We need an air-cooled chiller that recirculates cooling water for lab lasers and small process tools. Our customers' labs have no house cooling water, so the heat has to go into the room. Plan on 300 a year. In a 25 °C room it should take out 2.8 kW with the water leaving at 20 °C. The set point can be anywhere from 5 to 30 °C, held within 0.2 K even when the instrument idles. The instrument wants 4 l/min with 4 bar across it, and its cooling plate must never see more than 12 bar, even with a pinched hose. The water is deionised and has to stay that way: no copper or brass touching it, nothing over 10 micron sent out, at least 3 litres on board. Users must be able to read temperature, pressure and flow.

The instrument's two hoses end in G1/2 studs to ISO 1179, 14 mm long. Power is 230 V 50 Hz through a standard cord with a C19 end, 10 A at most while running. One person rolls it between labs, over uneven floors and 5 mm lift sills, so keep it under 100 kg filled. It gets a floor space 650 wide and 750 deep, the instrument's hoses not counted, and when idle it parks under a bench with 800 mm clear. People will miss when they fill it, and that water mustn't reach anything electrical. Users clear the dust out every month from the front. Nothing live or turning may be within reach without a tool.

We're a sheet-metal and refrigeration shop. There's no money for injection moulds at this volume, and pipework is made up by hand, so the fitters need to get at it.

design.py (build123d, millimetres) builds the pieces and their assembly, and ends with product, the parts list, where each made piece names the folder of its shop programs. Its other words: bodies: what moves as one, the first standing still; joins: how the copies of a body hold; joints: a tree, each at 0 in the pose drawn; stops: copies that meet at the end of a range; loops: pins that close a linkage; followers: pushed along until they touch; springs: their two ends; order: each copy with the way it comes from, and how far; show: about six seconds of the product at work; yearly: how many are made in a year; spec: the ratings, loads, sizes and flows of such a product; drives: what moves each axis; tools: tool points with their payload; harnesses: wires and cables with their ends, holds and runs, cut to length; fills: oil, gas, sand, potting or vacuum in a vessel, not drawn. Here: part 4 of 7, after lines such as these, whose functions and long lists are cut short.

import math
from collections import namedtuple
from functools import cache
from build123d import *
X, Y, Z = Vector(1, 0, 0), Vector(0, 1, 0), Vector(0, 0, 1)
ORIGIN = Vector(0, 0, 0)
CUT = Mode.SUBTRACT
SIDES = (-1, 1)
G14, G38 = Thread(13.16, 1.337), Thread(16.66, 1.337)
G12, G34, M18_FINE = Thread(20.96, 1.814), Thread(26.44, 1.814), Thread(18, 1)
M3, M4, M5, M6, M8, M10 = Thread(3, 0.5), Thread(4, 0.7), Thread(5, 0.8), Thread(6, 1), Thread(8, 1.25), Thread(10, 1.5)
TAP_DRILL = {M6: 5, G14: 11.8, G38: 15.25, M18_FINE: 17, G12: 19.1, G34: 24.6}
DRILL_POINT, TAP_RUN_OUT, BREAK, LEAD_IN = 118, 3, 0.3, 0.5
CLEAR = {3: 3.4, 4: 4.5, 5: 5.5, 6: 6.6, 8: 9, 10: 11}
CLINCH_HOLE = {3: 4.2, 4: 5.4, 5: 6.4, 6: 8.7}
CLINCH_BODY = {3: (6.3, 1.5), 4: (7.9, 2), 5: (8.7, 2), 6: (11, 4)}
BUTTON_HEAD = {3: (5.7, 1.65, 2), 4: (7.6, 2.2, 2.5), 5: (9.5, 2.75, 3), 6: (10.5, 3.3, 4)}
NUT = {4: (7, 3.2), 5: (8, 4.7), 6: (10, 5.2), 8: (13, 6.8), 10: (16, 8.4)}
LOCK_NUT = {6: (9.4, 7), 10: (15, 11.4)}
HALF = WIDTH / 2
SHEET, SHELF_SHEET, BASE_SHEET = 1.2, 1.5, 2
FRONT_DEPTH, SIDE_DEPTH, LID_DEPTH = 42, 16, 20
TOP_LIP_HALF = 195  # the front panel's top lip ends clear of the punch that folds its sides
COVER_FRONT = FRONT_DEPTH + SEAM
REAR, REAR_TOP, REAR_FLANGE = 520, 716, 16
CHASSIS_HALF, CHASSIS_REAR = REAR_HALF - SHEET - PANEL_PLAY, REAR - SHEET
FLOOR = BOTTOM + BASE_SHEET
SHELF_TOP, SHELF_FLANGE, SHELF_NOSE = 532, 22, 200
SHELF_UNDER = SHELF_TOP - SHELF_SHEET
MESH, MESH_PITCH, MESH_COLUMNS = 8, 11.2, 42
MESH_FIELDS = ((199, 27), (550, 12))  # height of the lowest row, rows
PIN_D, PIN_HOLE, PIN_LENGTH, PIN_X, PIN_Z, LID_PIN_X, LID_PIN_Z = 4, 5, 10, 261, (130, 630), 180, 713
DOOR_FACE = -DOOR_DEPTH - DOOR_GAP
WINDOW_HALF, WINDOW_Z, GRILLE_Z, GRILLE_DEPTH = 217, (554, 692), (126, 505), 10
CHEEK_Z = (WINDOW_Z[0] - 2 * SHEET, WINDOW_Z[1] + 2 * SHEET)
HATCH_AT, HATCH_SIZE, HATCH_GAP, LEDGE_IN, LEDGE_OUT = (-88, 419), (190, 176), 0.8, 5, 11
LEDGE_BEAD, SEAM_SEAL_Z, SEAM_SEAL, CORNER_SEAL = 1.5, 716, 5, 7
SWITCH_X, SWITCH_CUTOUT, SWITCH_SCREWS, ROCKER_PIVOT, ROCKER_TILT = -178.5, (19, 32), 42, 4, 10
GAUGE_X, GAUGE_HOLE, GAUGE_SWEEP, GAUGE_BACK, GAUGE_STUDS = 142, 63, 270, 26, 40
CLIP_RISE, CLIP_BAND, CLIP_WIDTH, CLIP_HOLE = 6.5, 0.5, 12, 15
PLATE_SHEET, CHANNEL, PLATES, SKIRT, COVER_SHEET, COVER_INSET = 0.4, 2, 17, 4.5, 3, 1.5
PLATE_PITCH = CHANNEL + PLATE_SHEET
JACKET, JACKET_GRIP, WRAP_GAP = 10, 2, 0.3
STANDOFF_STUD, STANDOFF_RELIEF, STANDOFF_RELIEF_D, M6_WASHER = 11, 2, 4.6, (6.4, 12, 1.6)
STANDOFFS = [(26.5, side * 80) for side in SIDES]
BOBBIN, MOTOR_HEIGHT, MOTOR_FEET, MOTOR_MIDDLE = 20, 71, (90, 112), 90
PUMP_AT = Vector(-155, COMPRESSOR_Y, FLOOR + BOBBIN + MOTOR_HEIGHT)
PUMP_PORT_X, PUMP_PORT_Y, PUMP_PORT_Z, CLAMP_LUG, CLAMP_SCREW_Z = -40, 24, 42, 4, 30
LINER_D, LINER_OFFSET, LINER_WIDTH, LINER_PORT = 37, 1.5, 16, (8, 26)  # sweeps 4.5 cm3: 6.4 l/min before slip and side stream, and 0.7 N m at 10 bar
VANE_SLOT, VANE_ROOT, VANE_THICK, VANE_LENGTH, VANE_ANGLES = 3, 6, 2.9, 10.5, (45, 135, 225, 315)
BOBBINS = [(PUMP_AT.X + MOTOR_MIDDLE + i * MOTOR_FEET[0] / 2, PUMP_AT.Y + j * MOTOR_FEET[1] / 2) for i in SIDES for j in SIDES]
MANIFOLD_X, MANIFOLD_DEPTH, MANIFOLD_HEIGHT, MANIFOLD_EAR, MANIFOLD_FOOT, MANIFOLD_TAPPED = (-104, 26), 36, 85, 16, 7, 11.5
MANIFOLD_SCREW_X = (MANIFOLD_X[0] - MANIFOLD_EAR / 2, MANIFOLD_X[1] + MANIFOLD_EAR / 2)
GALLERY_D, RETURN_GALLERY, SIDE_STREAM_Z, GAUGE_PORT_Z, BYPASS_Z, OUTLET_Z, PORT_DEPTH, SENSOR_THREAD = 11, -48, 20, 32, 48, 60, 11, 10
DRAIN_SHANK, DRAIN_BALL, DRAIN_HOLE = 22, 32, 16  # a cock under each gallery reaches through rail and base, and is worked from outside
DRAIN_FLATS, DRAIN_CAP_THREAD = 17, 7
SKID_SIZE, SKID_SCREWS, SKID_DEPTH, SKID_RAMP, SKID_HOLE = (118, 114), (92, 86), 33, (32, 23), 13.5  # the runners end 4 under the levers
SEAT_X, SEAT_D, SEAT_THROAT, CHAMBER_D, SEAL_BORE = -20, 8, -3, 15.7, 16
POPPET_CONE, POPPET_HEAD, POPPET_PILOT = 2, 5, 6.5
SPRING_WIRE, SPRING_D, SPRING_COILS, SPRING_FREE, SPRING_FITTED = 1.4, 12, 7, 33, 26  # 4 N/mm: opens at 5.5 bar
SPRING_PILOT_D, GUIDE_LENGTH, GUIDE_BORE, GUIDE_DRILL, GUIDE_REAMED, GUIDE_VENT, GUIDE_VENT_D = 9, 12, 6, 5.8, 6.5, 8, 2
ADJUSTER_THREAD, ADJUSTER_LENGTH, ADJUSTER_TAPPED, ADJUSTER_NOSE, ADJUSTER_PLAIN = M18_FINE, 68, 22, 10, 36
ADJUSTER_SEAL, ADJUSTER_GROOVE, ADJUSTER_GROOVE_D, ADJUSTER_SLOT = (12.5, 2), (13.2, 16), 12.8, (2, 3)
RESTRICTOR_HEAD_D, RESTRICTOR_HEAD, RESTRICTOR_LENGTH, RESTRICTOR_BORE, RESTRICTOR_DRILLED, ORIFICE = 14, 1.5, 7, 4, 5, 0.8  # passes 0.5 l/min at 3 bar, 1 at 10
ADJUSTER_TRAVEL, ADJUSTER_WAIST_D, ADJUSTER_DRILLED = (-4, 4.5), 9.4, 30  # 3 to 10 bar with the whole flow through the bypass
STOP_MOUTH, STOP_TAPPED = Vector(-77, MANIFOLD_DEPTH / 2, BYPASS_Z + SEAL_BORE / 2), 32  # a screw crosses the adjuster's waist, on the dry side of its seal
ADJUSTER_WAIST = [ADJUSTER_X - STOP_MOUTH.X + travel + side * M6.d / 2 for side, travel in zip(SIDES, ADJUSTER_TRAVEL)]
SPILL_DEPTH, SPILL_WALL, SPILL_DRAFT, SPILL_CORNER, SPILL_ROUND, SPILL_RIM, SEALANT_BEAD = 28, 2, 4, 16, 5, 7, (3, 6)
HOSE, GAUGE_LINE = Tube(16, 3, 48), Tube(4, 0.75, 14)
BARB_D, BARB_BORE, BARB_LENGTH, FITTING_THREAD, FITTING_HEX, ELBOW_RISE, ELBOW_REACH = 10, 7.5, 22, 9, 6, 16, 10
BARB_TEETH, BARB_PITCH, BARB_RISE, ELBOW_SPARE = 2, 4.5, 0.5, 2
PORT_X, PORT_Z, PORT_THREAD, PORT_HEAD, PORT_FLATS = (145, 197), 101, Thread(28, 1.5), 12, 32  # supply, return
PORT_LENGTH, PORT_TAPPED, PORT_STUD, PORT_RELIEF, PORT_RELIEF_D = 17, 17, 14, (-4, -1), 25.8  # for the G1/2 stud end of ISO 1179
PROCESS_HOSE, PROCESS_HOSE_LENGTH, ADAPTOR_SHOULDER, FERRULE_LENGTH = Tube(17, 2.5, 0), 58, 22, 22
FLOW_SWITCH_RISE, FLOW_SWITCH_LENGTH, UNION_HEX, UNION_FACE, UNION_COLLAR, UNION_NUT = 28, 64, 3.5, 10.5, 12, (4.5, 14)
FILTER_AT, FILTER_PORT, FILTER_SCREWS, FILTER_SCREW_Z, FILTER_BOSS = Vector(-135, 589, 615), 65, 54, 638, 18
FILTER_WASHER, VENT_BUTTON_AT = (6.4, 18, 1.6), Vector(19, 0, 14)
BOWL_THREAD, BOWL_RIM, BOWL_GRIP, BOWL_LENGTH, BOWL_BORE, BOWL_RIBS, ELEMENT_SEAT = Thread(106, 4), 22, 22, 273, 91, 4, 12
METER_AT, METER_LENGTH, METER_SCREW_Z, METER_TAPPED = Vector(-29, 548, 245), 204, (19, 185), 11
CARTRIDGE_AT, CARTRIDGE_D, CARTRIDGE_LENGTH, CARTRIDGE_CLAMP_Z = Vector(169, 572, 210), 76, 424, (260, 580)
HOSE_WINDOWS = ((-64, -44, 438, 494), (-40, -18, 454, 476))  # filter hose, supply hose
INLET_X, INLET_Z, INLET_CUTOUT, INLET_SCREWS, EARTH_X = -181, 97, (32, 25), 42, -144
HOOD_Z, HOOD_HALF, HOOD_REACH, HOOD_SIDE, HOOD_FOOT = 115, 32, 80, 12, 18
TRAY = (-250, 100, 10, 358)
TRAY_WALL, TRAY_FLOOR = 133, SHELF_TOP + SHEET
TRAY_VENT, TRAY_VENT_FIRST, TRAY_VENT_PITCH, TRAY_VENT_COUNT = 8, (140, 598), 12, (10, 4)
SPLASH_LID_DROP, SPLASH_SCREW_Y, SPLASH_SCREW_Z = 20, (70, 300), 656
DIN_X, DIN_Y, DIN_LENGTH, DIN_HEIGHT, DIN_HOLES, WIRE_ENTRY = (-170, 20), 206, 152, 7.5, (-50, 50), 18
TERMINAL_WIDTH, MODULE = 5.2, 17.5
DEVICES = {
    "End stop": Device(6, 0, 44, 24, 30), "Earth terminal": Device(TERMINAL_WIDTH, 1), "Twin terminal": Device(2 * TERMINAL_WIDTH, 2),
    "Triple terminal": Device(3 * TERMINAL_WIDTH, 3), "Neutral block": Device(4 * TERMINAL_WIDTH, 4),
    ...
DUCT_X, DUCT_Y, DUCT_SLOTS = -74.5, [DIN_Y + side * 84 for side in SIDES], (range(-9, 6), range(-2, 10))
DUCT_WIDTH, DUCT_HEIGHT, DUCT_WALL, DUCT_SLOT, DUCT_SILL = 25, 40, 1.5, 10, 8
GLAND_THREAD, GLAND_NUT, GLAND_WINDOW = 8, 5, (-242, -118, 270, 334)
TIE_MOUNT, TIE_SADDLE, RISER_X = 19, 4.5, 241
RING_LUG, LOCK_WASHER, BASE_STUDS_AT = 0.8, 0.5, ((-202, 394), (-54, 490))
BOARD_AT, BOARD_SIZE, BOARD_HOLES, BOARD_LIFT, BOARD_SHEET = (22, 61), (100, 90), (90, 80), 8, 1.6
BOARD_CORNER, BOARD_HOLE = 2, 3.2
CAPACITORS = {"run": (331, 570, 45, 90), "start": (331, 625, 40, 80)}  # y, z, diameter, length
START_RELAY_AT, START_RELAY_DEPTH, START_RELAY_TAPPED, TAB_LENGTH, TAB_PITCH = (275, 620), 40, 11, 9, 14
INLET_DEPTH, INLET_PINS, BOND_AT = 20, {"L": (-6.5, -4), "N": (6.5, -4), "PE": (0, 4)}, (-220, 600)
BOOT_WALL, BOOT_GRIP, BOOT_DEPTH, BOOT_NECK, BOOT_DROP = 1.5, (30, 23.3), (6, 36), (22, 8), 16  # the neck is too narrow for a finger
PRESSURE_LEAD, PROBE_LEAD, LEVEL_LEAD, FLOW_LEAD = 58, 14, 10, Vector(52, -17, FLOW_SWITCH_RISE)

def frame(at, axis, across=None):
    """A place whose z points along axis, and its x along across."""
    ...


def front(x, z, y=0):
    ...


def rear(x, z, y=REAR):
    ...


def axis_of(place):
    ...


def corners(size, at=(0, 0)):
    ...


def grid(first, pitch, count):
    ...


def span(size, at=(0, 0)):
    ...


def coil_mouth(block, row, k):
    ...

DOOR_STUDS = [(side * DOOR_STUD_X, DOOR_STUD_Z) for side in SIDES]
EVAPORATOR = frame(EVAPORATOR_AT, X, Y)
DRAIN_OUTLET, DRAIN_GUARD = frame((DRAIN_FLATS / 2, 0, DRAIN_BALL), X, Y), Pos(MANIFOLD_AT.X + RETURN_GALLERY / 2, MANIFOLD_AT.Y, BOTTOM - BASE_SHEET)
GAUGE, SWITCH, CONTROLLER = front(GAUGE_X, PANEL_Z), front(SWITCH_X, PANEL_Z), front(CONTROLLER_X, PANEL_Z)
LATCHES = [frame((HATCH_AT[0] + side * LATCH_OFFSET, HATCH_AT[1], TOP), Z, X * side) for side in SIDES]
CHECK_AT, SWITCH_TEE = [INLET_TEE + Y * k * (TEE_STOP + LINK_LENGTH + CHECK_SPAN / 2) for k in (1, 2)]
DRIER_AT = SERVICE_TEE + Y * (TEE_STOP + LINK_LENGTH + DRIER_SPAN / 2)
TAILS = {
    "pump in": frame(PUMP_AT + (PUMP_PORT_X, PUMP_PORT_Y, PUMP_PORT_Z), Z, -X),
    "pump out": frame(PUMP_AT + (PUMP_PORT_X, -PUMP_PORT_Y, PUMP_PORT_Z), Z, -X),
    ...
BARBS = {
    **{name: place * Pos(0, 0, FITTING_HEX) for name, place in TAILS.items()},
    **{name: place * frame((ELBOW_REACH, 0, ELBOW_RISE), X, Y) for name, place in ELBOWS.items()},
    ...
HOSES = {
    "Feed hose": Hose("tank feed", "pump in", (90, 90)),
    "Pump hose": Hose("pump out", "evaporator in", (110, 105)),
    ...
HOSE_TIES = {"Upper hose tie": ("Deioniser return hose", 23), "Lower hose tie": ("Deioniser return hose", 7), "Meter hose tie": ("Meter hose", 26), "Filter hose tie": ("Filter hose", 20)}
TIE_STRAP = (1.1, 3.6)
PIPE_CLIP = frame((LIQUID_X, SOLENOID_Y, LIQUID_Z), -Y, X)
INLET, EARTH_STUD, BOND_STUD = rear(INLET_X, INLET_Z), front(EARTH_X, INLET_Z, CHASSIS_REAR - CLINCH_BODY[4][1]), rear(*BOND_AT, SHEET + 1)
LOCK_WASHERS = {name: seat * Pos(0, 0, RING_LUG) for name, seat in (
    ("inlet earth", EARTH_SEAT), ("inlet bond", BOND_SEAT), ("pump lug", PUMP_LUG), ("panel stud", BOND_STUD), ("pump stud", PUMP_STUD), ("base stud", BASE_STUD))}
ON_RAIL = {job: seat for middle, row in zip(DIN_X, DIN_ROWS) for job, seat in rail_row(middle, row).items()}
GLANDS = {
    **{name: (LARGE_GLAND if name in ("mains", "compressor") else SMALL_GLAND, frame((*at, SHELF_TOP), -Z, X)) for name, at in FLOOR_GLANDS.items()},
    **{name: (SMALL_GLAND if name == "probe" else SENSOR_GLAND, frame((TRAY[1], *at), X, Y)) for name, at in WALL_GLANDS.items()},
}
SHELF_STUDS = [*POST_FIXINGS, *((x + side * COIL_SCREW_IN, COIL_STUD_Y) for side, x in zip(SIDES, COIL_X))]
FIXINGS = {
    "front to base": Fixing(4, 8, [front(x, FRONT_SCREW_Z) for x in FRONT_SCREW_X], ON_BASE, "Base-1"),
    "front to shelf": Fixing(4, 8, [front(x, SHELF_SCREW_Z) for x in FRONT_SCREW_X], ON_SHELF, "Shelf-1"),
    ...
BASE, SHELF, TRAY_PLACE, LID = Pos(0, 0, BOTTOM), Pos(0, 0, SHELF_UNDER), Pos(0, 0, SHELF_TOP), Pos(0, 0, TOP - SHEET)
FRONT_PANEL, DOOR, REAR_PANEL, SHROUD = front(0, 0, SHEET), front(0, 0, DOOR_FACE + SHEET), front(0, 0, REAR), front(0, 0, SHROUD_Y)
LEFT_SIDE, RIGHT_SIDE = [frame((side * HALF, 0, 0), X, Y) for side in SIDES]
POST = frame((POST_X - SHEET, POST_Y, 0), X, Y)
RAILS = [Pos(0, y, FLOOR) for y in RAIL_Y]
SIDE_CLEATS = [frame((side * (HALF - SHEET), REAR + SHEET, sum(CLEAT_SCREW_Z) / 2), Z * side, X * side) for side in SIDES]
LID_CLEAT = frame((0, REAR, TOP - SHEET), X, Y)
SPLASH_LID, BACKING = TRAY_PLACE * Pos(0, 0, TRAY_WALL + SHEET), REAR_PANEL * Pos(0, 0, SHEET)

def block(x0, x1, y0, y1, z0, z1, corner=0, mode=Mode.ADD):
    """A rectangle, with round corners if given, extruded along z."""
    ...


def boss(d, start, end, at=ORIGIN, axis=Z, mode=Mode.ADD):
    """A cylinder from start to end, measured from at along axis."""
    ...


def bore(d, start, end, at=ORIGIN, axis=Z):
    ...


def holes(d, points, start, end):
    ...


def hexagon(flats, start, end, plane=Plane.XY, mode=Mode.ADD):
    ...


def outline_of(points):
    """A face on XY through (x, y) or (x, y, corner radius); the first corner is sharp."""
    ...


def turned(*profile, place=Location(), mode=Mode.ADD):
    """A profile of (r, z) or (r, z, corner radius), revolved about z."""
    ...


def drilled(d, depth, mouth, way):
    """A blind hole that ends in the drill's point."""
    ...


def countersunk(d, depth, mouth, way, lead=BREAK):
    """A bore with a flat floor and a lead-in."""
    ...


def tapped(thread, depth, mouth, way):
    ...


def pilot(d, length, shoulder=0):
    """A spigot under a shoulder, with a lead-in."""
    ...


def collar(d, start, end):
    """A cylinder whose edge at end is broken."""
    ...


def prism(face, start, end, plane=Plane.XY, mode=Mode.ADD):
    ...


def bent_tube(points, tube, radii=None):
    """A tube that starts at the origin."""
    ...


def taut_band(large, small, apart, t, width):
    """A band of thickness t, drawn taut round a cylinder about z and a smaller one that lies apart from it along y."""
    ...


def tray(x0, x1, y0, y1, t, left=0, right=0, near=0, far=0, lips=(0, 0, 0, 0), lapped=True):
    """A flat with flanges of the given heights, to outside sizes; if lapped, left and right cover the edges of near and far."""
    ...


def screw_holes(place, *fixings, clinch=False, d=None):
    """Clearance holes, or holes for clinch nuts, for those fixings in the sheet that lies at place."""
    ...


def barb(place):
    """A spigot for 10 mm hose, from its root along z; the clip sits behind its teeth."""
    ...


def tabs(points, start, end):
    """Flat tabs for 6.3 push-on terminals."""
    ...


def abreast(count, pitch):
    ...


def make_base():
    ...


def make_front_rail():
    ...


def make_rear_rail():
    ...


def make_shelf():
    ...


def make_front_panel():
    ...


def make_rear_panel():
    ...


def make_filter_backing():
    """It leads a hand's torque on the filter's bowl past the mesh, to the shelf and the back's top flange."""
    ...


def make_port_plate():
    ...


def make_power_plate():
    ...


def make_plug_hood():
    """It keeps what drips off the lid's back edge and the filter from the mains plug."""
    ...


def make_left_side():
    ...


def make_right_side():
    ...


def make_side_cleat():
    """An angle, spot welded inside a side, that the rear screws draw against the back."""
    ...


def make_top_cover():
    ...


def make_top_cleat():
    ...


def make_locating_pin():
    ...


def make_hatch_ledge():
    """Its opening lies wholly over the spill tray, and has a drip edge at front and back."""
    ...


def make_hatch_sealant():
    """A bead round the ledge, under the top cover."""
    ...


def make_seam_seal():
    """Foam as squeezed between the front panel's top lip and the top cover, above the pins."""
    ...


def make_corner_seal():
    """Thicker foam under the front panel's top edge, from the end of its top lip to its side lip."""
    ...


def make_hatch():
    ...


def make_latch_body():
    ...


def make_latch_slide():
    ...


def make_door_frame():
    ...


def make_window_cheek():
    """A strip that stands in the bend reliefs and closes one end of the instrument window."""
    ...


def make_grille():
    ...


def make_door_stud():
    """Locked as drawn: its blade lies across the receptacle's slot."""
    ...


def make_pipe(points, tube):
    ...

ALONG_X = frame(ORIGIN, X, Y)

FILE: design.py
def make_pump_clamp():
    band = 0.8
    with BuildPart() as part:
        turned((22, -3), (24, -2), (24, 2), (22, 3), (22, 3 + band), (24 + band, 2.4), (24 + band, -2.4), (22, -3 - band), place=ALONG_X)
        block(-2.4, 2.4, -CLAMP_LUG, CLAMP_LUG, 24, 26)
        block(-4.5, 4.5, -CLAMP_LUG, CLAMP_LUG, 25.5, CLAMP_SCREW_Z + 4.5)
        block(-5, 5, band - CLAMP_LUG, CLAMP_LUG - band, 20, CLAMP_SCREW_Z + 5, mode=CUT)
        bore(CLEAR[4], -CLAMP_LUG, CLAMP_LUG, Z * CLAMP_SCREW_Z, Y)
    return part.part


def make_pump_bobbin():
    with BuildPart() as part:
        boss(20, 0, BOBBIN)
        boss(M6.d, BOBBIN, BOBBIN + 15)
        bore(M6.d, 0, 8)
    return part.part


# ---------------------------------------------------------------- manifold and bypass valve

Port = namedtuple("Port", "mouth way thread passage length", defaults=(0, 0))
MANIFOLD_PORTS = [
    *(Port(Vector(x, 0, MANIFOLD_HEIGHT), -Z, G38, GALLERY_D, MANIFOLD_HEIGHT - SIDE_STREAM_Z + 8) for x in (0, RETURN_GALLERY)),  # from the evaporator; to the tank
    Port(Vector(0, MANIFOLD_DEPTH / 2, OUTLET_Z), -Y, G38),  # to the filter
    *(Port(Vector(x, MANIFOLD_DEPTH / 2, SIDE_STREAM_Z), -Y, G38) for x in (0, RETURN_GALLERY)),  # to and from the deioniser
    *(Port(Vector(MANIFOLD_X[1], 0, z), -X, G14, SEAT_D, MANIFOLD_X[1]) for z in (OUTLET_Z, GAUGE_PORT_Z)),  # probe; gauge
    *(Port(Vector(x, 0, 0), Z, G14) for x in (0, RETURN_GALLERY)),  # drains
]
VALVE_MOUTH = Vector(MANIFOLD_X[0], 0, BYPASS_Z)


def make_manifold():
    half = MANIFOLD_DEPTH / 2
    with BuildPart() as part:
        block(*MANIFOLD_X, -half, half, 0, MANIFOLD_HEIGHT)
        block(MANIFOLD_X[0] - MANIFOLD_EAR, MANIFOLD_X[1] + MANIFOLD_EAR, -half, half, 0, MANIFOLD_FOOT)
        holes(CLEAR[5], [(x, 0) for x in MANIFOLD_SCREW_X], 0, MANIFOLD_FOOT)
        for port in MANIFOLD_PORTS:
            tapped(port.thread, MANIFOLD_TAPPED, port.mouth, port.way)
            if port.passage:
                drilled(port.passage, port.length, port.mouth, port.way)
        bore(TAP_DRILL[M6], 0, MANIFOLD_DEPTH, STOP_MOUTH, -Y)
        countersunk(M6.d, STOP_TAPPED, STOP_MOUTH, -Y)
        drilled(TAP_DRILL[ADJUSTER_THREAD], ADJUSTER_DRILLED, VALVE_MOUTH, X)
        countersunk(ADJUSTER_THREAD.d, ADJUSTER_TAPPED, VALVE_MOUTH, X)
        bore(SEAL_BORE, 0, RETURN_GALLERY - VALVE_MOUTH.X, VALVE_MOUTH, X)  # reamed for the adjuster's O-ring
        bore(CHAMBER_D, 0, SEAT_X - VALVE_MOUTH.X, VALVE_MOUTH, X)
        drilled(SEAT_D, SEAT_THROAT - VALVE_MOUTH.X, VALVE_MOUTH, X)
    return part.part


def make_bypass_poppet():
    """Its cone closes on the seat's edge at z = 0; the stem runs in the adjuster."""
    seat = SEAT_D / 2
    with BuildPart() as part:
        turned((0, -POPPET_CONE), (seat - POPPET_CONE, -POPPET_CONE), (seat + POPPET_CONE, POPPET_CONE), (0, POPPET_CONE))
        collar(SEAT_D + 2 * POPPET_CONE, POPPET_CONE, POPPET_HEAD)
        collar(SPRING_PILOT_D, POPPET_HEAD, POPPET_HEAD + POPPET_PILOT)
        collar(GUIDE_BORE - 0.08, POPPET_HEAD, POPPET_HEAD + SPRING_FITTED - 2)
    return part.part


def make_bypass_spring():
    with BuildPart() as part:
        boss(SPRING_D, 0, SPRING_FITTED)
        bore(SPRING_D - 2 * SPRING_WIRE, 0, SPRING_FITTED)
    return part.part


def make_bypass_adjuster():
    """The spring sits on it at z = 0; a cross hole vents the room behind the poppet's stem."""
    land, crest, end = SEAL_BORE / 2 - 0.05, ADJUSTER_THREAD.d / 2, ADJUSTER_LENGTH
    mouth = -Z * GUIDE_LENGTH
    with BuildPart() as part:
        turned((0, ADJUSTER_NOSE), (land - LEAD_IN, ADJUSTER_NOSE), (land, ADJUSTER_NOSE + 1), (land, ADJUSTER_PLAIN), (crest, ADJUSTER_PLAIN + 1),
               (crest, end - 1), (crest - 1, end), (0, end))
        for (near, far), d in ((ADJUSTER_GROOVE, ADJUSTER_GROOVE_D), (ADJUSTER_WAIST, ADJUSTER_WAIST_D)):
            turned((d / 2, near), (crest, near), (crest, far), (d / 2, far), mode=CUT)
        boss(SPRING_D, 0, ADJUSTER_NOSE)
        collar(SPRING_PILOT_D, 0, -GUIDE_LENGTH)
        drilled(GUIDE_DRILL, GUIDE_LENGTH + ADJUSTER_NOSE, mouth, Z)
        countersunk(GUIDE_BORE, GUIDE_LENGTH + GUIDE_REAMED, mouth, Z)
        bore(GUIDE_VENT_D, -crest, crest, Z * GUIDE_VENT, Y)
        block(*span((ADJUSTER_SLOT[0], ADJUSTER_THREAD.d)), end - ADJUSTER_SLOT[1], end, mode=CUT)
    return part.part


def make_restrictor():
    """It meters the deioniser's side stream. It is pressed into a hose tail, and its head is too wide to leave by the gallery."""
    with BuildPart() as part:
        boss(RESTRICTOR_HEAD_D, 0, RESTRICTOR_HEAD)
        pilot(BARB_BORE + 0.08, RESTRICTOR_LENGTH)
        drilled(RESTRICTOR_BORE, RESTRICTOR_DRILLED, -Z * RESTRICTOR_LENGTH, Z)
        bore(ORIFICE, -RESTRICTOR_LENGTH, RESTRICTOR_HEAD)
    return part.part


def make_temperature_probe(reach):
    with BuildPart() as part:
        boss(3, -reach, 0)
        boss(G14.d, -SENSOR_THREAD, 0)
        hexagon(17, 0, 6)
        boss(8, 6, PROBE_LEAD)
    return part.part


def make_drain_valve():
    """An angle cock with a long shank along z; its barb points along x, and has a thread at its root for the cap."""
    half = DRAIN_FLATS / 2
    with BuildPart() as part:
        boss(G14.d, -FITTING_THREAD, DRAIN_SHANK)
        hexagon(DRAIN_FLATS, DRAIN_SHANK, DRAIN_BALL + half, Plane.XY.rotated((0, 0, 30)))
        boss(G14.d, 0, half + DRAIN_CAP_THREAD, Z * DRAIN_BALL, X)
        barb(DRAIN_OUTLET)
        bore(6, -FITTING_THREAD, DRAIN_BALL + half)
        bore(11, DRAIN_BALL - 6, DRAIN_BALL + 6)
        bore(6, 0, half + BARB_LENGTH, Z * DRAIN_BALL, X)
    return part.part


def make_drain_cap():
    """It seals on the barb's tip, so a lever that is turned by mistake lets nothing out."""
    with BuildPart() as part:
        hexagon(DRAIN_FLATS, 1, 9)
        collar(DRAIN_FLATS - 1, 9, BARB_LENGTH + 2)
        bore(G14.d, 1, BARB_LENGTH)
    return part.part


def make_drain_guard():
    """A channel under the base. Its ramped runners take a kerb or a pallet's edge, and its close holes steady the cocks' shanks, so that no knock bends them in the manifold."""
    (run_out, rise), end, sole = SKID_RAMP, SKID_SIZE[1] / 2, BASE_SHEET - SKID_DEPTH
    with BuildPart() as part:
        tray(*span(SKID_SIZE), BASE_SHEET, -SKID_DEPTH, -SKID_DEPTH)
        for side in SIDES:
            prism(outline_of([(side * end, sole), (side * end, sole + rise), (side * (end - run_out), sole)]), -SKID_SIZE[0], SKID_SIZE[0], Plane.YZ, CUT)
        holes(SKID_HOLE, [(side * RETURN_GALLERY / 2, 0) for side in SIDES], 0, BASE_SHEET)
        screw_holes(DRAIN_GUARD, "drain guard")
        screw_holes(DRAIN_GUARD, "bobbins", d=13)
    return part.part


def make_drain_plug():
    """Shut as drawn: its outlet and its lever lie across the barb."""
    with BuildPart() as part:
        boss(10.96, -6, 5.96)
        boss(5.96, 0, 10)
        block(-4, 4, -7, 7, 10, 15)
        block(-3, 3, -7, 18, 12, 15)
        bore(6.5, -6, 3.5)
        bore(6, 0, 6, axis=Y)
    return part.part


def make_gauge_elbow():
    with BuildPart() as part:
        boss(G14.d, -SENSOR_THREAD, 0)
        hexagon(17, 0, 5)
        boss(10, 5, 16)
        boss(9, 0, 14, Z * 11, X)
        bore(3, -SENSOR_THREAD, 12.5)
        bore(2.5, 0, 5, Z * 11, X)
        bore(GAUGE_LINE.d, 5, 14, Z * 11, X)
    return part.part


def make_gauge_union():
    with BuildPart() as part:
        hexagon(17, 1, 16)
        boss(10, 16, 26)
        bore(G14.d, 1, 11)
        bore(2.5, 11, 16)
        bore(GAUGE_LINE.d, 16, 26)
    return part.part


# ---------------------------------------------------------------- ports, fittings and hoses


def make_water_port():
    """A bulkhead: G1/2 female outside, G3/8 female inside, both ISO 228."""
    crest, root, (far, near) = PORT_THREAD.d / 2, PORT_RELIEF_D / 2, PORT_RELIEF
    with BuildPart() as part:
        hexagon(PORT_FLATS, 0, PORT_HEAD)
        turned((0, 0), (19, 0), (19, PORT_HEAD - 2), (15.5, PORT_HEAD), (0, PORT_HEAD), mode=Mode.INTERSECT)
        turned((0, -PORT_LENGTH), (crest - 1, -PORT_LENGTH), (crest, 1 - PORT_LENGTH), (crest, far), (root, far), (root, near), (crest, near), (crest, 0), (0, 0))
        tapped(G12, PORT_TAPPED, Z * PORT_HEAD, -Z)
        countersunk(G38.d, PORT_LENGTH, -Z * PORT_LENGTH, Z)
    return part.part


def make_port_adaptor():
    with BuildPart() as part:
        boss(G12.d, -PORT_STUD, 0)
        hexagon(24, 0, 8)
        turned((0, 8), (9, 8), (9, ADAPTOR_SHOULDER, 2), (6.2, ADAPTOR_SHOULDER), (6.2, 44), (5.4, 48), (0, 48))
        bore(9, -PORT_STUD, 48)
    return part.part


def make_process_hose():
    return make_pipe([ORIGIN, Z * PROCESS_HOSE_LENGTH], PROCESS_HOSE)


def make_hose_ferrule():
    with BuildPart() as part:
        collar(PROCESS_HOSE.d + 2, 0, FERRULE_LENGTH)
        bore(PROCESS_HOSE.d, 0, FERRULE_LENGTH)
    return part.part


def make_hose_tail():
    with BuildPart() as part:
        boss(G38.d, -FITTING_THREAD, 0)
        hexagon(21, 0, FITTING_HEX)
        barb(Pos(0, 0, FITTING_HEX))
        bore(BARB_BORE, -FITTING_THREAD, FITTING_HEX + BARB_LENGTH)
    return part.part


def make_hose_elbow():
    with BuildPart() as part:
        boss(G38.d, -FITTING_THREAD, ELBOW_SPARE)  # a turn and a half stay free for aiming it
        hexagon(22, ELBOW_SPARE, ELBOW_SPARE + 5)
        turned((0, FITTING_HEX), (8.5, FITTING_HEX), (8.5, ELBOW_RISE + 9, 4), (0, ELBOW_RISE + 9))
        boss(13, 0, ELBOW_REACH, Z * ELBOW_RISE, X)
        barb(frame((ELBOW_REACH, 0, ELBOW_RISE), X))
        bore(9, -FITTING_THREAD, ELBOW_RISE + 4.5)
        bore(BARB_BORE, 0, ELBOW_REACH + BARB_LENGTH, Z * ELBOW_RISE, X)
    return part.part


def make_union_nipple():
    with BuildPart() as part:
        boss(G38.d, -FITTING_THREAD, 0)
        hexagon(22, 0, UNION_HEX)
        boss(G12.d, UNION_HEX, UNION_FACE)
        bore(9, -FITTING_THREAD, UNION_FACE)
    return part.part


def make_union_nut():
    with BuildPart() as part:
        hexagon(24, *UNION_NUT)
        bore(G12.d, UNION_NUT[0], UNION_COLLAR)
        bore(14.2, *UNION_NUT)
    return part.part


def make_flow_switch():
    """Its own nut draws its collar onto the nipple, so the body needn't turn."""
    middle = Z * FLOW_SWITCH_RISE
    with BuildPart() as part:
        boss(18, UNION_FACE, UNION_COLLAR)
        boss(14, UNION_COLLAR, FLOW_SWITCH_RISE)
        boss(26, -14, FLOW_SWITCH_LENGTH, middle, X)
        block(16, FLOW_LEAD.X, -22, -10, FLOW_SWITCH_RISE - 7, FLOW_SWITCH_RISE + 7, corner=2)  # reed contact
        barb(frame((FLOW_SWITCH_LENGTH, 0, FLOW_SWITCH_RISE), X))
        bore(9, UNION_FACE, FLOW_SWITCH_RISE)
        bore(14, -8, FLOW_SWITCH_LENGTH - 6, middle, X)
        bore(BARB_BORE, 0, FLOW_SWITCH_LENGTH + BARB_LENGTH, middle, X)
    return part.part


def hose_corners(name):
    hose = HOSES[name]
    start, end = [[BARBS[at].position, *[(BARBS[at] * Pos(0, 0, lead)).position] * bool(lead)] for at, lead in zip(hose[:2], hose.leads)]
    return [*start, *map(Vector, hose.between), *reversed(end)]


def make_hose(name):
    with BuildPart() as part:
        bent_tube(hose_corners(name), HOSE, HOSES[name].radii)
    return part.part


def tie_span(name):
    """The middle of the hose at a tie and of the nearest web, and the way that the hose runs there; the tie lies square to it."""
    hose, row = HOSE_TIES[name]
    z, points = MESH_FIELDS[0][0] + row * MESH_PITCH, hose_corners(hose)
    start, way = next((a, (b - a).normalized()) for a, b in zip(points, points[1:]) if (a.Z < z) != (b.Z < z))
    level = start + way * ((z - start.Z) / way.Z)
    web = Vector(round(level.X / MESH_PITCH) * MESH_PITCH, REAR - SHEET / 2, z)
    return start + way * (web - start).dot(way), web, way


def make_hose_tie(name):
    hose, web, _ = tie_span(name)
    apart, across = (web - hose).length, math.hypot(MESH_PITCH - MESH, SHEET)
    with BuildPart() as part:
        taut_band(HOSE.d, across, apart, *TIE_STRAP)
        block(*span((5, 5), (0, apart + across / 2 + 3)), -3, 3, corner=0.8)
    return part.part


def make_hose_clip():
    r = HOSE.d / 2
    with BuildPart() as part:
        boss(HOSE.d + 1.4, 4, 12)
        block(r, r + 7, -5, 5, 4, 12, corner=1)
        boss(5.5, -5, 9, (r + 3.8, 0, 8), Y)
        bore(HOSE.d, 4, 12)
    return part.part


# ---------------------------------------------------------------- filter, flow meter and deioniser


def make_filter_head():
    """About the middle of its ports, with its wall bracket toward -y; the bowl screws over its skirt."""
    wall, screw_z, skirt = REAR - FILTER_AT.Y, FILTER_SCREW_Z - FILTER_AT.Z, -BOWL_RIM - BOWL_GRIP
    with BuildPart() as part:
        turned((0, -BOWL_RIM), (61, -BOWL_RIM), (62, -5, 1.5), (58, -5, 1.5), (57, -11), (53, -11), (34, 3, 30), (0, 9))
        boss(BOWL_THREAD.d, skirt, -BOWL_RIM)
        prism(outline_of([(-52, -BOWL_RIM), (52, -BOWL_RIM), (52, screw_z + 12, 8), (-52, screw_z + 12, 8)]), -wall - 6, -wall, Plane.XZ)
        block(-52, 52, wall, -10, -10, -2)
        for side in SIDES:
            turned((0, 0), (12, 0), (13, 28), (19, 45), (19, FILTER_PORT), (0, FILTER_PORT), place=frame(ORIGIN, X * side))
            block(side * 45, side * FILTER_PORT, -19, 19, -BOWL_RIM, 0)
            prism(outline_of([(wall, -BOWL_RIM), (-8, -BOWL_RIM), (-8, 12), (wall + 6, screw_z + 4), (wall, screw_z + 4)]), side * 47, side * 52, Plane.YZ)
            boss(19, wall, wall + FILTER_BOSS, (side * FILTER_SCREWS / 2, 0, screw_z), Y)
            bore(CLEAR[6], wall, wall + FILTER_BOSS, (side * FILTER_SCREWS / 2, 0, screw_z), Y)
            bore(G38.d, side * (FILTER_PORT - PORT_DEPTH), side * FILTER_PORT, axis=X)
        turned((0, 0), (11, 0), (11, 17, 1.5), (0, 17))
        boss(15, -10, 0, VENT_BUTTON_AT)
        bore(BOWL_BORE, skirt, -ELEMENT_SEAT)
        bore(10, 34, FILTER_PORT, axis=X)  # in, round the cartridge
        bore(9, -ELEMENT_SEAT, 0, X * 40)
        bore(10, -FILTER_PORT, 0, axis=X)  # out, from its core
        bore(16, -ELEMENT_SEAT, 6)
    return part.part


def make_vent_button():
    with BuildPart() as part:
        turned((0, 0), (6, 0), (6, 3, 1.5), (0, 3))
    return part.part


BOWL_FLOOR, ELEMENT_LENGTH, BOWL_SEAL, BOWL_GROOVE = 8, 250, (95, 3), (3.8, 2.4)


def make_filter_bowl():
    """From its rim; the head's skirt presses the O-ring in its shoulder."""
    crest, r, shoulder, end, seat = BOWL_THREAD.d / 2, BOWL_BORE / 2, -BOWL_GRIP, -BOWL_LENGTH, BOWL_RIM - ELEMENT_SEAT - ELEMENT_LENGTH
    inner, outer = [(sum(BOWL_SEAL) + side * BOWL_GROOVE[0]) / 2 for side in SIDES]
    with BuildPart() as part:
        turned((0, 0), (60, 0), (58, -32, 4), (50, -34), (40, end, 24), (0, end))
        rib = Solid.extrude(Plane.XZ.offset(-3) * outline_of([(45, -32), (54, -32), (52, -90, 8), (45, -106)]), -Y * 6)
        add([rib.rotate(Axis.Z, k * 360 / BOWL_RIBS) for k in range(BOWL_RIBS)])
        turned((0, 0), (crest, 0), (crest, shoulder), (r, shoulder), (r - 10, end + BOWL_FLOOR, 16), (18, end + BOWL_FLOOR), (18, seat), (13.9, seat),
               (13.9, seat + 6), (0, seat + 6), mode=CUT)
        turned((inner, 0), (outer, 0), (outer, -BOWL_GROOVE[1]), (inner, -BOWL_GROOVE[1]), place=Pos(0, 0, shoulder), mode=CUT)  # for the O-ring
    return part.part


def make_filter_element():
    with BuildPart() as part:
        boss(62, -ELEMENT_LENGTH, 0)
        bore(28, -ELEMENT_LENGTH, 0)
    return part.part


METER_NUT, METER_STOP, METER_TRAVEL = 36, 44, 80
METER_BORE = (12, 24)  # at the tube's foot and top: the float's head all but fills it at the zero tick


def make_meter_end():
    """A union nut about the end of the tube, with a tapped pad toward -y."""
    wall = REAR - METER_AT.Y
    with BuildPart() as part:
        turned((0, 0), (13, 0), (13, 6), (19, 8), (19, METER_NUT, 2), (0, METER_NUT))
        with BuildSketch(Plane.XY.offset(11)):
            with PolarLocations(18.6, 12, 15):
                Circle(1.5)
        extrude(amount=21)
        boss(12, wall, -15, Z * METER_SCREW_Z[0], Y)
        bore(M4.d, wall, wall + METER_TAPPED, Z * METER_SCREW_Z[0], Y)
        bore(G38.d, 0, PORT_DEPTH)
        bore(10, 0, METER_NUT)
        bore(30, METER_NUT - 8, METER_NUT)
    return part.part


def make_meter_tube():
    low, high = METER_NUT - 8, METER_LENGTH - METER_NUT + 8
    with BuildPart() as part:
        turned((METER_BORE[0] / 2, low), (15, low), (15, high), (METER_BORE[1] / 2, high))
        boss(2, METER_STOP - 2, METER_STOP + METER_TRAVEL + 18)  # guide rod between two stop bars
        for z in (METER_STOP - 2, METER_STOP + METER_TRAVEL + 16):
            block(-13, 13, -1.5, 1.5, z, z + 2)
        for k in range(11):  # a tick for each litre a minute
            z = METER_STOP + 16 + k * METER_TRAVEL / 10
            block(-8, 8, 14.2, 16, z - 0.3, z + 0.3, mode=CUT)
    return part.part


def make_meter_float():
    with BuildPart() as part:
        turned((1.1, 0), (2.5, 0), (5.5, 6), (5.5, 12), (7, 14), (7, 16), (1.1, 16))
    return part.part


def make_deioniser():
    r, end = CARTRIDGE_D / 2, CARTRIDGE_LENGTH
    with BuildPart() as part:
        turned((0, 0), (13, 0), (13, 4), (17, 4), (17, 20, 2), (10, 20), (10, 28), (r, 30, 6), (r, end - 40, 6), (10, end - 38), (10, end - 22),
               (17, end - 22, 2), (17, end - 4), (13, end - 4), (13, end), (0, end))
        bore(8, 0, end)
        bore(CARTRIDGE_D - 8, 38, end - 48)  # the resin bed
        bore(G38.d, 0, PORT_DEPTH)
        bore(G38.d, end - PORT_DEPTH, end)
    return part.part


# ---------------------------------------------------------------- electrics


def make_mains_inlet():
    """IEC 60320 C20."""
    with BuildPart() as part:
        prism(outline_of([(0, -15), (18, -15, 5), (30, 0, 6), (18, 15, 5), (-18, 15, 5), (-30, 0, 6), (-18, -15, 5)]), 0, 3)
        block(*span([size - 0.3 for size in INLET_CUTOUT]), -INLET_DEPTH, 0, corner=2)
        holes(CLEAR[3], [(side * INLET_SCREWS / 2, 0) for side in SIDES], 0, 3)
        block(-14.5, 14.5, -10.7, 10.7, -17, 3, corner=3.5, mode=CUT)
        for at in INLET_PINS.values():
            block(*span((4.8, 2), at), -17, -2)
        tabs(INLET_PINS.values(), -INLET_DEPTH - TAB_LENGTH, -INLET_DEPTH)
    return part.part


def make_inlet_boot():
    """It is stretched by 6% over the inlet's back, whose tabs are live while the bypass is set with the side off. Its neck points down, and the wires rise into it from a drip loop."""
    (near, far), tab = BOOT_DEPTH, -INLET_DEPTH - TAB_LENGTH
    with BuildPart() as part:
        for wall, end, mode in ((BOOT_WALL, near, Mode.ADD), (0, INLET_DEPTH, CUT)):
            block(*span([size + 2 * wall for size in INLET_CUTOUT]), -far - wall, -end, corner=2 + wall, mode=mode)
            x, z = [size / 2 + wall for size in BOOT_NECK]
            block(-x, x, -BOOT_DROP, 0, tab - z, tab + z, mode=mode)
        block(*span(BOOT_GRIP), -INLET_DEPTH, -near, corner=2, mode=CUT)
    return part.part


def make_electrical_tray():
    with BuildPart() as part:
        tray(*TRAY, SHEET, left=TRAY_WALL, right=TRAY_WALL, far=TRAY_WALL)
        holes(CLINCH_HOLE[3], corners(BOARD_HOLES, BOARD_AT), 0, SHEET)
        for gland, place in GLANDS.values():
            bore(gland.thread.d + 0.5, -SHEET, 0, place.position - Z * SHELF_TOP, axis_of(place))
        for y, z, *_ in CAPACITORS.values():
            bore(CLEAR[8], -SHEET, 0, (TRAY[1], y, z - SHELF_TOP), X)
        with BuildSketch(Plane.YZ) as vents:  # through both side walls, for air and the buzzer's sound
            with Locations(*[(y, z - SHELF_TOP) for y, z in grid(TRAY_VENT_FIRST, TRAY_VENT_PITCH, TRAY_VENT_COUNT)]):
                Circle(TRAY_VENT / 2)
        extrude(vents.sketch, HALF, both=True, mode=CUT)
        screw_holes(TRAY_PLACE, "tray", "start relay")
        screw_holes(TRAY_PLACE, "mounting rail", "splash lid left", "splash lid right", clinch=True)
    return part.part


def make_splash_lid():
    """It keeps fingers and splashes out of the tray."""
    with BuildPart() as part:
        tray(TRAY[0] - SHEET, TRAY[1] + SHEET, TRAY[2], TRAY[3] + SHEET, SHEET, left=-SPLASH_LID_DROP, right=-SPLASH_LID_DROP, far=-SPLASH_LID_DROP)
        screw_holes(SPLASH_LID, "splash lid left", "splash lid right")
    return part.part


def make_tray_sealant():
    """A fillet along the tray's back and right wall, which makes them a dam: no water on the shelf gets under the tray to the glands."""
    (_, x1, _, y1), (wide, high) = TRAY, SEALANT_BEAD
    with BuildPart() as part:
        prism(outline_of([(y1, 0), (y1 + wide, 0), (y1, high)]), SHELF_SHEET * 2 - CHASSIS_HALF, x1, Plane.YZ)
        prism(outline_of([(x1, 0), (x1 + wide, 0), (x1, high)]), -y1, -TRAY[2], Plane.XZ)
        add(Solid.make_cone(wide, 0, high, Plane((x1, y1)), 90))
    return part.part


def make_mounting_rail():  # EN 60715, 35 x 7.5
    half = [(13.5, 0), (13.5, DIN_HEIGHT - 1), (17.5, DIN_HEIGHT - 1), (17.5, DIN_HEIGHT), (12.5, DIN_HEIGHT), (12.5, 1)]
    with BuildPart() as part:
        prism(outline_of([*half, *((-y, z) for y, z in reversed(half))]), -DIN_LENGTH / 2, DIN_LENGTH / 2, Plane.YZ)
        holes(CLEAR[4], [(x, 0) for x in DIN_HOLES], 0, 1)
    return part.part


def make_rail_device(piece):
    """A modular device that snaps on the rail's top at z = 0, with screw terminals at both ends."""
    width, poles, length, shoulder, height = DEVICES[piece]
    nose = min(22.5, length / 4)
    half = [(17.5, 0), (17.5, -1), (16.9, -1), (17.5, -4), (length / 2, -4), (length / 2, shoulder), (nose, shoulder), (nose, height)]
    with BuildPart() as part:
        prism(outline_of([*half, *((-y, z) for y, z in reversed(half))]), -width / 2, width / 2, Plane.YZ)
        for x in abreast(poles, width / max(poles, 1)):
            for side in SIDES:
                bore(3.6, shoulder - 4, shoulder, (x, side * (length / 2 - 6)))
                bore(3.6, length / 2 - 10, length / 2, (x, 0, WIRE_ENTRY), Y * side)
    return part.part


def make_circuit_breaker(piece):
    with BuildPart() as part:
        add(make_rail_device(piece))
        block(-5, 5, 2, 9, DEVICES[piece].height, DEVICES[piece].height + 9, corner=1)
    return part.part


def duct_ends(slots):
    return (slots[0] - 0.5) * MODULE, (slots[-1] + 0.5) * MODULE


def make_duct(slots, junction=0):
    """A slotted duct along x; at x = 0 the wall on the junction's side is cut away for the cross duct."""
    outer, inner, top = DUCT_WIDTH / 2, DUCT_WIDTH / 2 - DUCT_WALL, DUCT_HEIGHT
    half = [(outer, 0), (outer, top - 2.5), (outer + 0.5, top - 2.5), (outer, top), (inner, top), (inner, DUCT_WALL)]
    with BuildPart() as part:
        prism(outline_of([*half, *((-y, z) for y, z in reversed(half))]), *duct_ends(slots), Plane.YZ)
        with Locations(*[(k * MODULE, 0, DUCT_SILL) for k in slots]):
            Box(DUCT_SLOT, 2 * DUCT_WIDTH, top, align=(Align.CENTER, Align.CENTER, Align.MIN), mode=CUT)
        if junction:
            block(-outer, outer, 0, junction * DUCT_WIDTH, DUCT_WALL, top, mode=CUT)
    return part.part

def make_duct_lid(slots):
    outer, top = DUCT_WIDTH / 2, DUCT_HEIGHT
    half = [(outer + 0.5, top), (outer + 0.5, top - 2.5), (outer, top - 2.5), (outer + 0.5, top - 4), (outer + 1.5, top - 4), (outer + 1.5, top + 1.2)]
    with BuildPart() as part:
        prism(outline_of([*half, *((-y, z) for y, z in reversed(half))]), *duct_ends(slots), Plane.YZ)
    return part.part


def make_gland(gland):
    r = gland.flats * 0.55
    with BuildPart() as part:
        boss(gland.thread.d, -GLAND_THREAD, 6)
        hexagon(gland.flats, 0, 3.5)
        turned((0, 5.5), (r, 5.5), (r, gland.height, 4), (0, gland.height))
        bore(gland.cable, 0, gland.height)
        bore(gland.thread.d - 4, -GLAND_THREAD, 8)
    return part.part


def make_tie_mount():
    with BuildPart() as part:
        block(*span((TIE_MOUNT, TIE_MOUNT)), 0, 1.5, corner=2)
        block(*span((10, 6)), 1.5, TIE_SADDLE)
        block(*span((5, 6)), 1.5, TIE_SADDLE - 1.2, mode=CUT)
    return part.part


def make_toothed_washer():
    with BuildPart() as part:
        add(make_washer(4.3, 8, LOCK_WASHER))
        with PolarLocations(4, 8):
            Box(2, 1.2, 2, mode=CUT)
    return part.part


def make_bond_stud():
    with BuildPart() as part:
        add(make_pin(M4.d, 10))
        boss(8, -1, 0)
    return part.part


def make_earth_tab():
    with BuildPart() as part:
        block(-4, 4, -0.4, 7.6, 0, 0.8)
        tabs([(0, 0)], 0, TAB_LENGTH)
    return part.part


def make_capacitor(d, length):
    with BuildPart() as part:
        turned((0, 0), (d / 2, 0, 2), (d / 2, length, 2), (0, length))
        boss(M8.d, -10, 0)
        tabs([(x, 0) for x in abreast(2, TAB_PITCH)], length, length + TAB_LENGTH)
    return part.part


def make_start_relay():
    with BuildPart() as part:
        block(-21, 21, -24, 24, 0, START_RELAY_DEPTH, corner=4)
        tabs([(x, 0) for x in abreast(3, TAB_PITCH)], START_RELAY_DEPTH, START_RELAY_DEPTH + TAB_LENGTH)
        bore(M4.d, 0, START_RELAY_TAPPED)
    return part.part


def make_alarm_board():
    with BuildPart() as part:
        block(*span(BOARD_SIZE), 0, BOARD_SHEET, corner=BOARD_CORNER)
        holes(BOARD_HOLE, corners(BOARD_HOLES), 0, BOARD_SHEET)
    return part.part


# ---------------------------------------------------------------- standard parts


def make_screw(size, length):
    """ISO 7380."""
    head, high, key = BUTTON_HEAD[size]
    with BuildPart() as part:
        turned((0, -length), (0.39 * size, -length), (size / 2, 0.12 * size - length), (size / 2, 0), (head / 2, 0), (head / 2, 0.2 * high),
               (0.34 * head, 0.85 * high, 0.4 * head), (0.2 * head, high), (0, high))
        hexagon(key, 0.35 * high, high, mode=CUT)
    return part.part


def make_compressor_bolt():
    with BuildPart() as part:
        hexagon(13, 0, 5.3)
        boss(M8.d, -35, 0)
    return part.part


def make_nut(size, flats=None, high=None):
    with BuildPart() as part:
        hexagon(flats or NUT[size][0], 0, high or NUT[size][1])
        bore(size, 0, high or NUT[size][1])
    return part.part


def make_lock_nut(size):
    """ISO 7040."""
    crown, high = LOCK_NUT[size]
    with BuildPart() as part:
        add(make_nut(size))
        turned((size / 2, 0), (crown / 2, 0), (crown / 2, high, 1), (size / 2, high))
    return part.part


def make_washer(inside, outside, thick):
    with BuildPart() as part:
        boss(outside, 0, thick)
        bore(inside, 0, thick)
    return part.part


def make_o_ring(inside, cord):
    with BuildPart() as part:
        Torus((inside + cord) / 2, cord / 2)
    return part.part


def make_clinch_nut(size):
    body, high = CLINCH_BODY[size]
    with BuildPart() as part:
        boss(body, 0, high)
        boss(CLINCH_HOLE[size], -0.9, 0)
        bore(size, -0.9, high)
    return part.part


def make_pin(d, length):
    with BuildPart() as part:
        turned((0, 0), (d / 2, 0), (d / 2, length - 0.5), (d / 2 - 0.45, length), (0, length))
    return part.part


def make_grommet(hole, inside, panel):
    r, lip = hole / 2, hole / 2 + 2
    with BuildPart() as part:
        turned((inside / 2, -2.5), (r - 0.5, -2.5), (r + 0.8, 0), (r, 0), (r, panel), (lip, panel), (lip, panel + 2.5, 1.5), (inside / 2, panel + 2.5))
    return part.part


def make_window_grommet():
    """It covers the cut edge where the filter hose crosses the back at a slant."""
    x0, x1, z0, z1 = HOSE_WINDOWS[0]
    with BuildPart() as part:
        block(x0, x1, z0, z1, 0, SHEET)
        for lip, start, end in ((1, -1.5, 0), (2, SHEET, SHEET + 1.5)):
            block(x0 - lip, x1 + lip, z0 - lip, z1 + lip, start, end, corner=2)
        block(x0 + 2, x1 - 2, z0 + 3, z1 - 3, -1.5, SHEET + 1.5, corner=4, mode=CUT)
    return part.part


# ---------------------------------------------------------------- the copies


def screw_list(size, length):
    return [(name, head) for name, fixing in FIXINGS.items() if (fixing.size, fixing.length) == (size, length) for head in fixing.places]


def clinch_list(size):
    return [(name, head * frame(-Z * fixing.grip, -Z)) for name, fixing in FIXINGS.items() if fixing.size == size and fixing.host for head in fixing.places]


def placed(piece, places):
    return [place * piece for place in places]


def all_screws(size, length):
    return placed(make_screw(size, length), [head for _, head in screw_list(size, length)])


def all_clinch_nuts(size):
    return placed(make_clinch_nut(size), [seat for _, seat in clinch_list(size)])


def laid_hose(name):
    return Pos(hose_corners(name)[0]) * make_hose(name)


def laid_tie(name):
    hose, web, way = tie_span(name)
    return frame(hose, way, (web - hose).cross(way)) * make_hose_tie(name)


def across_mouths(a, b):
    return frame((coil_mouth(*a) + coil_mouth(*b)) / 2, X, coil_mouth(*b) - coil_mouth(*a))


def in_pack(k):
    """Every second plate lies the other way round."""
    return EVAPORATOR * Pos(0, 0, COVER_SHEET + k * PLATE_PITCH) * Rot(0, 0, 180 * (k % 2))


def vane_reach(angle):
    """From the shaft's axis to the centre of a tip that lies on the liner."""
    turn = math.radians(angle)
    return LINER_OFFSET * math.cos(turn) + math.sqrt(((LINER_D - VANE_THICK) / 2) ** 2 - (LINER_OFFSET * math.sin(turn)) ** 2)


def on_rail(piece):
    return [place for name, place in ON_RAIL.values() if name == piece]


def glands(size):
    return placed(make_gland(size), [place for gland, place in GLANDS.values() if gland == size])


def gland_nuts(size):
    return placed(make_nut(size.thread.d, size.nut, GLAND_NUT), [place * frame(-Z * SHEET, -Z) for gland, place in GLANDS.values() if gland.thread == size.thread])


def on_tray_wall(y, z):
    return frame((TRAY[1] - SHEET, y, z), -X, Y)


DRIER, CHECK_VALVE = frame(DRIER_AT, Y, -X), frame(CHECK_AT, -Y, X)
VANES = {f"vane {k}": Pos(PUMP_AT + X * PUMP_PORT_X) * Rot(angle, 0, 0) * Pos(0, 0, vane_reach(angle)) for k, angle in enumerate(VANE_ANGLES, 1)}
BOWL = Pos(FILTER_AT - Z * BOWL_RIM)
PROCESS_HOSES = [rear(x, PORT_Z, REAR + PORT_HEAD + ADAPTOR_SHOULDER) for x in PORT_X]
ROCKER = SWITCH * Pos(0, 0, -ROCKER_PIVOT)
CARTRIDGE_CLAMPS = [Pos(CARTRIDGE_AT.X, CARTRIDGE_AT.Y, z) for z in CARTRIDGE_CLAMP_Z]
PINS = [*((side * PIN_X, z) for side in SIDES for z in PIN_Z), *((side * LID_PIN_X, LID_PIN_Z) for side in SIDES)]
HOSE_GROMMETS = [*(front(TAILS[name].position.X, TAILS[name].position.Z, REAR) for name in ("side out", "side in")), POST * Pos(0, PORT_Z)]
FRONT_DUCT, REAR_DUCT = [Pos(DUCT_X, y, TRAY_FLOOR) for y in DUCT_Y]
CROSS_DUCT = frame((DUCT_X, DIN_Y, TRAY_FLOOR), Z, Y)
M4_NUTS = [
    *(("gauge", GAUGE * frame((side * GAUGE_STUDS / 2, 0, -GAUGE_BACK - 2.5), -Z)) for side in SIDES),
    *((name, frame((*at, SHELF_UNDER - SHEET), -Z)) for name, at in zip(("post", "post", "coil left", "coil right"), SHELF_STUDS)),
    ("pipe clip", PIPE_CLIP * frame((CLIP_RISE - 2 * CLIP_BAND, CLIP_HOLE, 0), -X)), ("earth screw", EARTH_STUD),
    *((name, washer * Pos(0, 0, LOCK_WASHER)) for name, washer in LOCK_WASHERS.items()),
]
EVAPORATOR_WASHERS = [EVAPORATOR * frame((*at, -JACKET - SHEET), -Z) for at in STANDOFFS]
M6_NUTS = [*(Pos(*at, FLOOR + BOBBIN + 6) for at in BOBBINS), *(washer * Pos(0, 0, M6_WASHER[2]) for washer in EVAPORATOR_WASHERS)]

if __name__ == "__main__":
    assembly = Compound(children=[
        BASE * make_base(),  # Base-1
        RAILS[0] * make_front_rail(),  # Front rail-1
        RAILS[1] * make_rear_rail(),  # Rear rail-1
        SHELF * make_shelf(),  # Shelf-1
        FRONT_PANEL * make_front_panel(),  # Front panel-1
        REAR_PANEL * make_rear_panel(),  # Rear panel-1
        BACKING * make_filter_backing(),  # Filter backing-1
        REAR_PANEL * make_port_plate(),  # Port plate-1
        REAR_PANEL * make_power_plate(),  # Power plate-1
        Pos(INLET_X, REAR, HOOD_Z) * make_plug_hood(),  # Plug hood-1
        LEFT_SIDE * make_left_side(),  # Left side-1
        RIGHT_SIDE * make_right_side(),  # Right side-1
        *placed(make_side_cleat(), SIDE_CLEATS),  # Side cleat
        LID * make_top_cover(),  # Top cover-1
        LID_CLEAT * make_top_cleat(),  # Top cleat-1
        *placed(make_locating_pin(), [front(*at, COVER_FRONT + SHEET) for at in PINS]),  # Locating pin
        LID * Pos(*HATCH_AT, -SHEET) * make_hatch_ledge(),  # Hatch ledge-1
        LID * Pos(*HATCH_AT, -SHEET) * make_hatch_sealant(),  # Hatch sealant-1
        Pos(0, FRONT_DEPTH, SEAM_SEAL_Z) * make_seam_seal(),  # Seam seal-1
        *placed(make_corner_seal(), [Pos(side * (TOP_LIP_HALF + HALF - SIDE_DEPTH) / 2, COVER_FRONT, SEAM_SEAL_Z) for side in SIDES]),  # Corner seal
        LID * Pos(*HATCH_AT) * make_hatch(),  # Hatch-1
        *placed(make_latch_body(), LATCHES),  # Latch body
        *placed(make_latch_slide(), LATCHES),  # Latch slide
        DOOR * make_door_frame(),  # Door frame-1
        DOOR * make_grille(),  # Grille-1
        *placed(make_window_cheek(), [frame((x, DOOR_FACE, CHEEK_Z[0]), X, Y) for x in (-WINDOW_HALF - SHEET, WINDOW_HALF)]),  # Window cheek
        *placed(make_door_stud(), [front(*at) for at in DOOR_STUDS]),  # Door stud
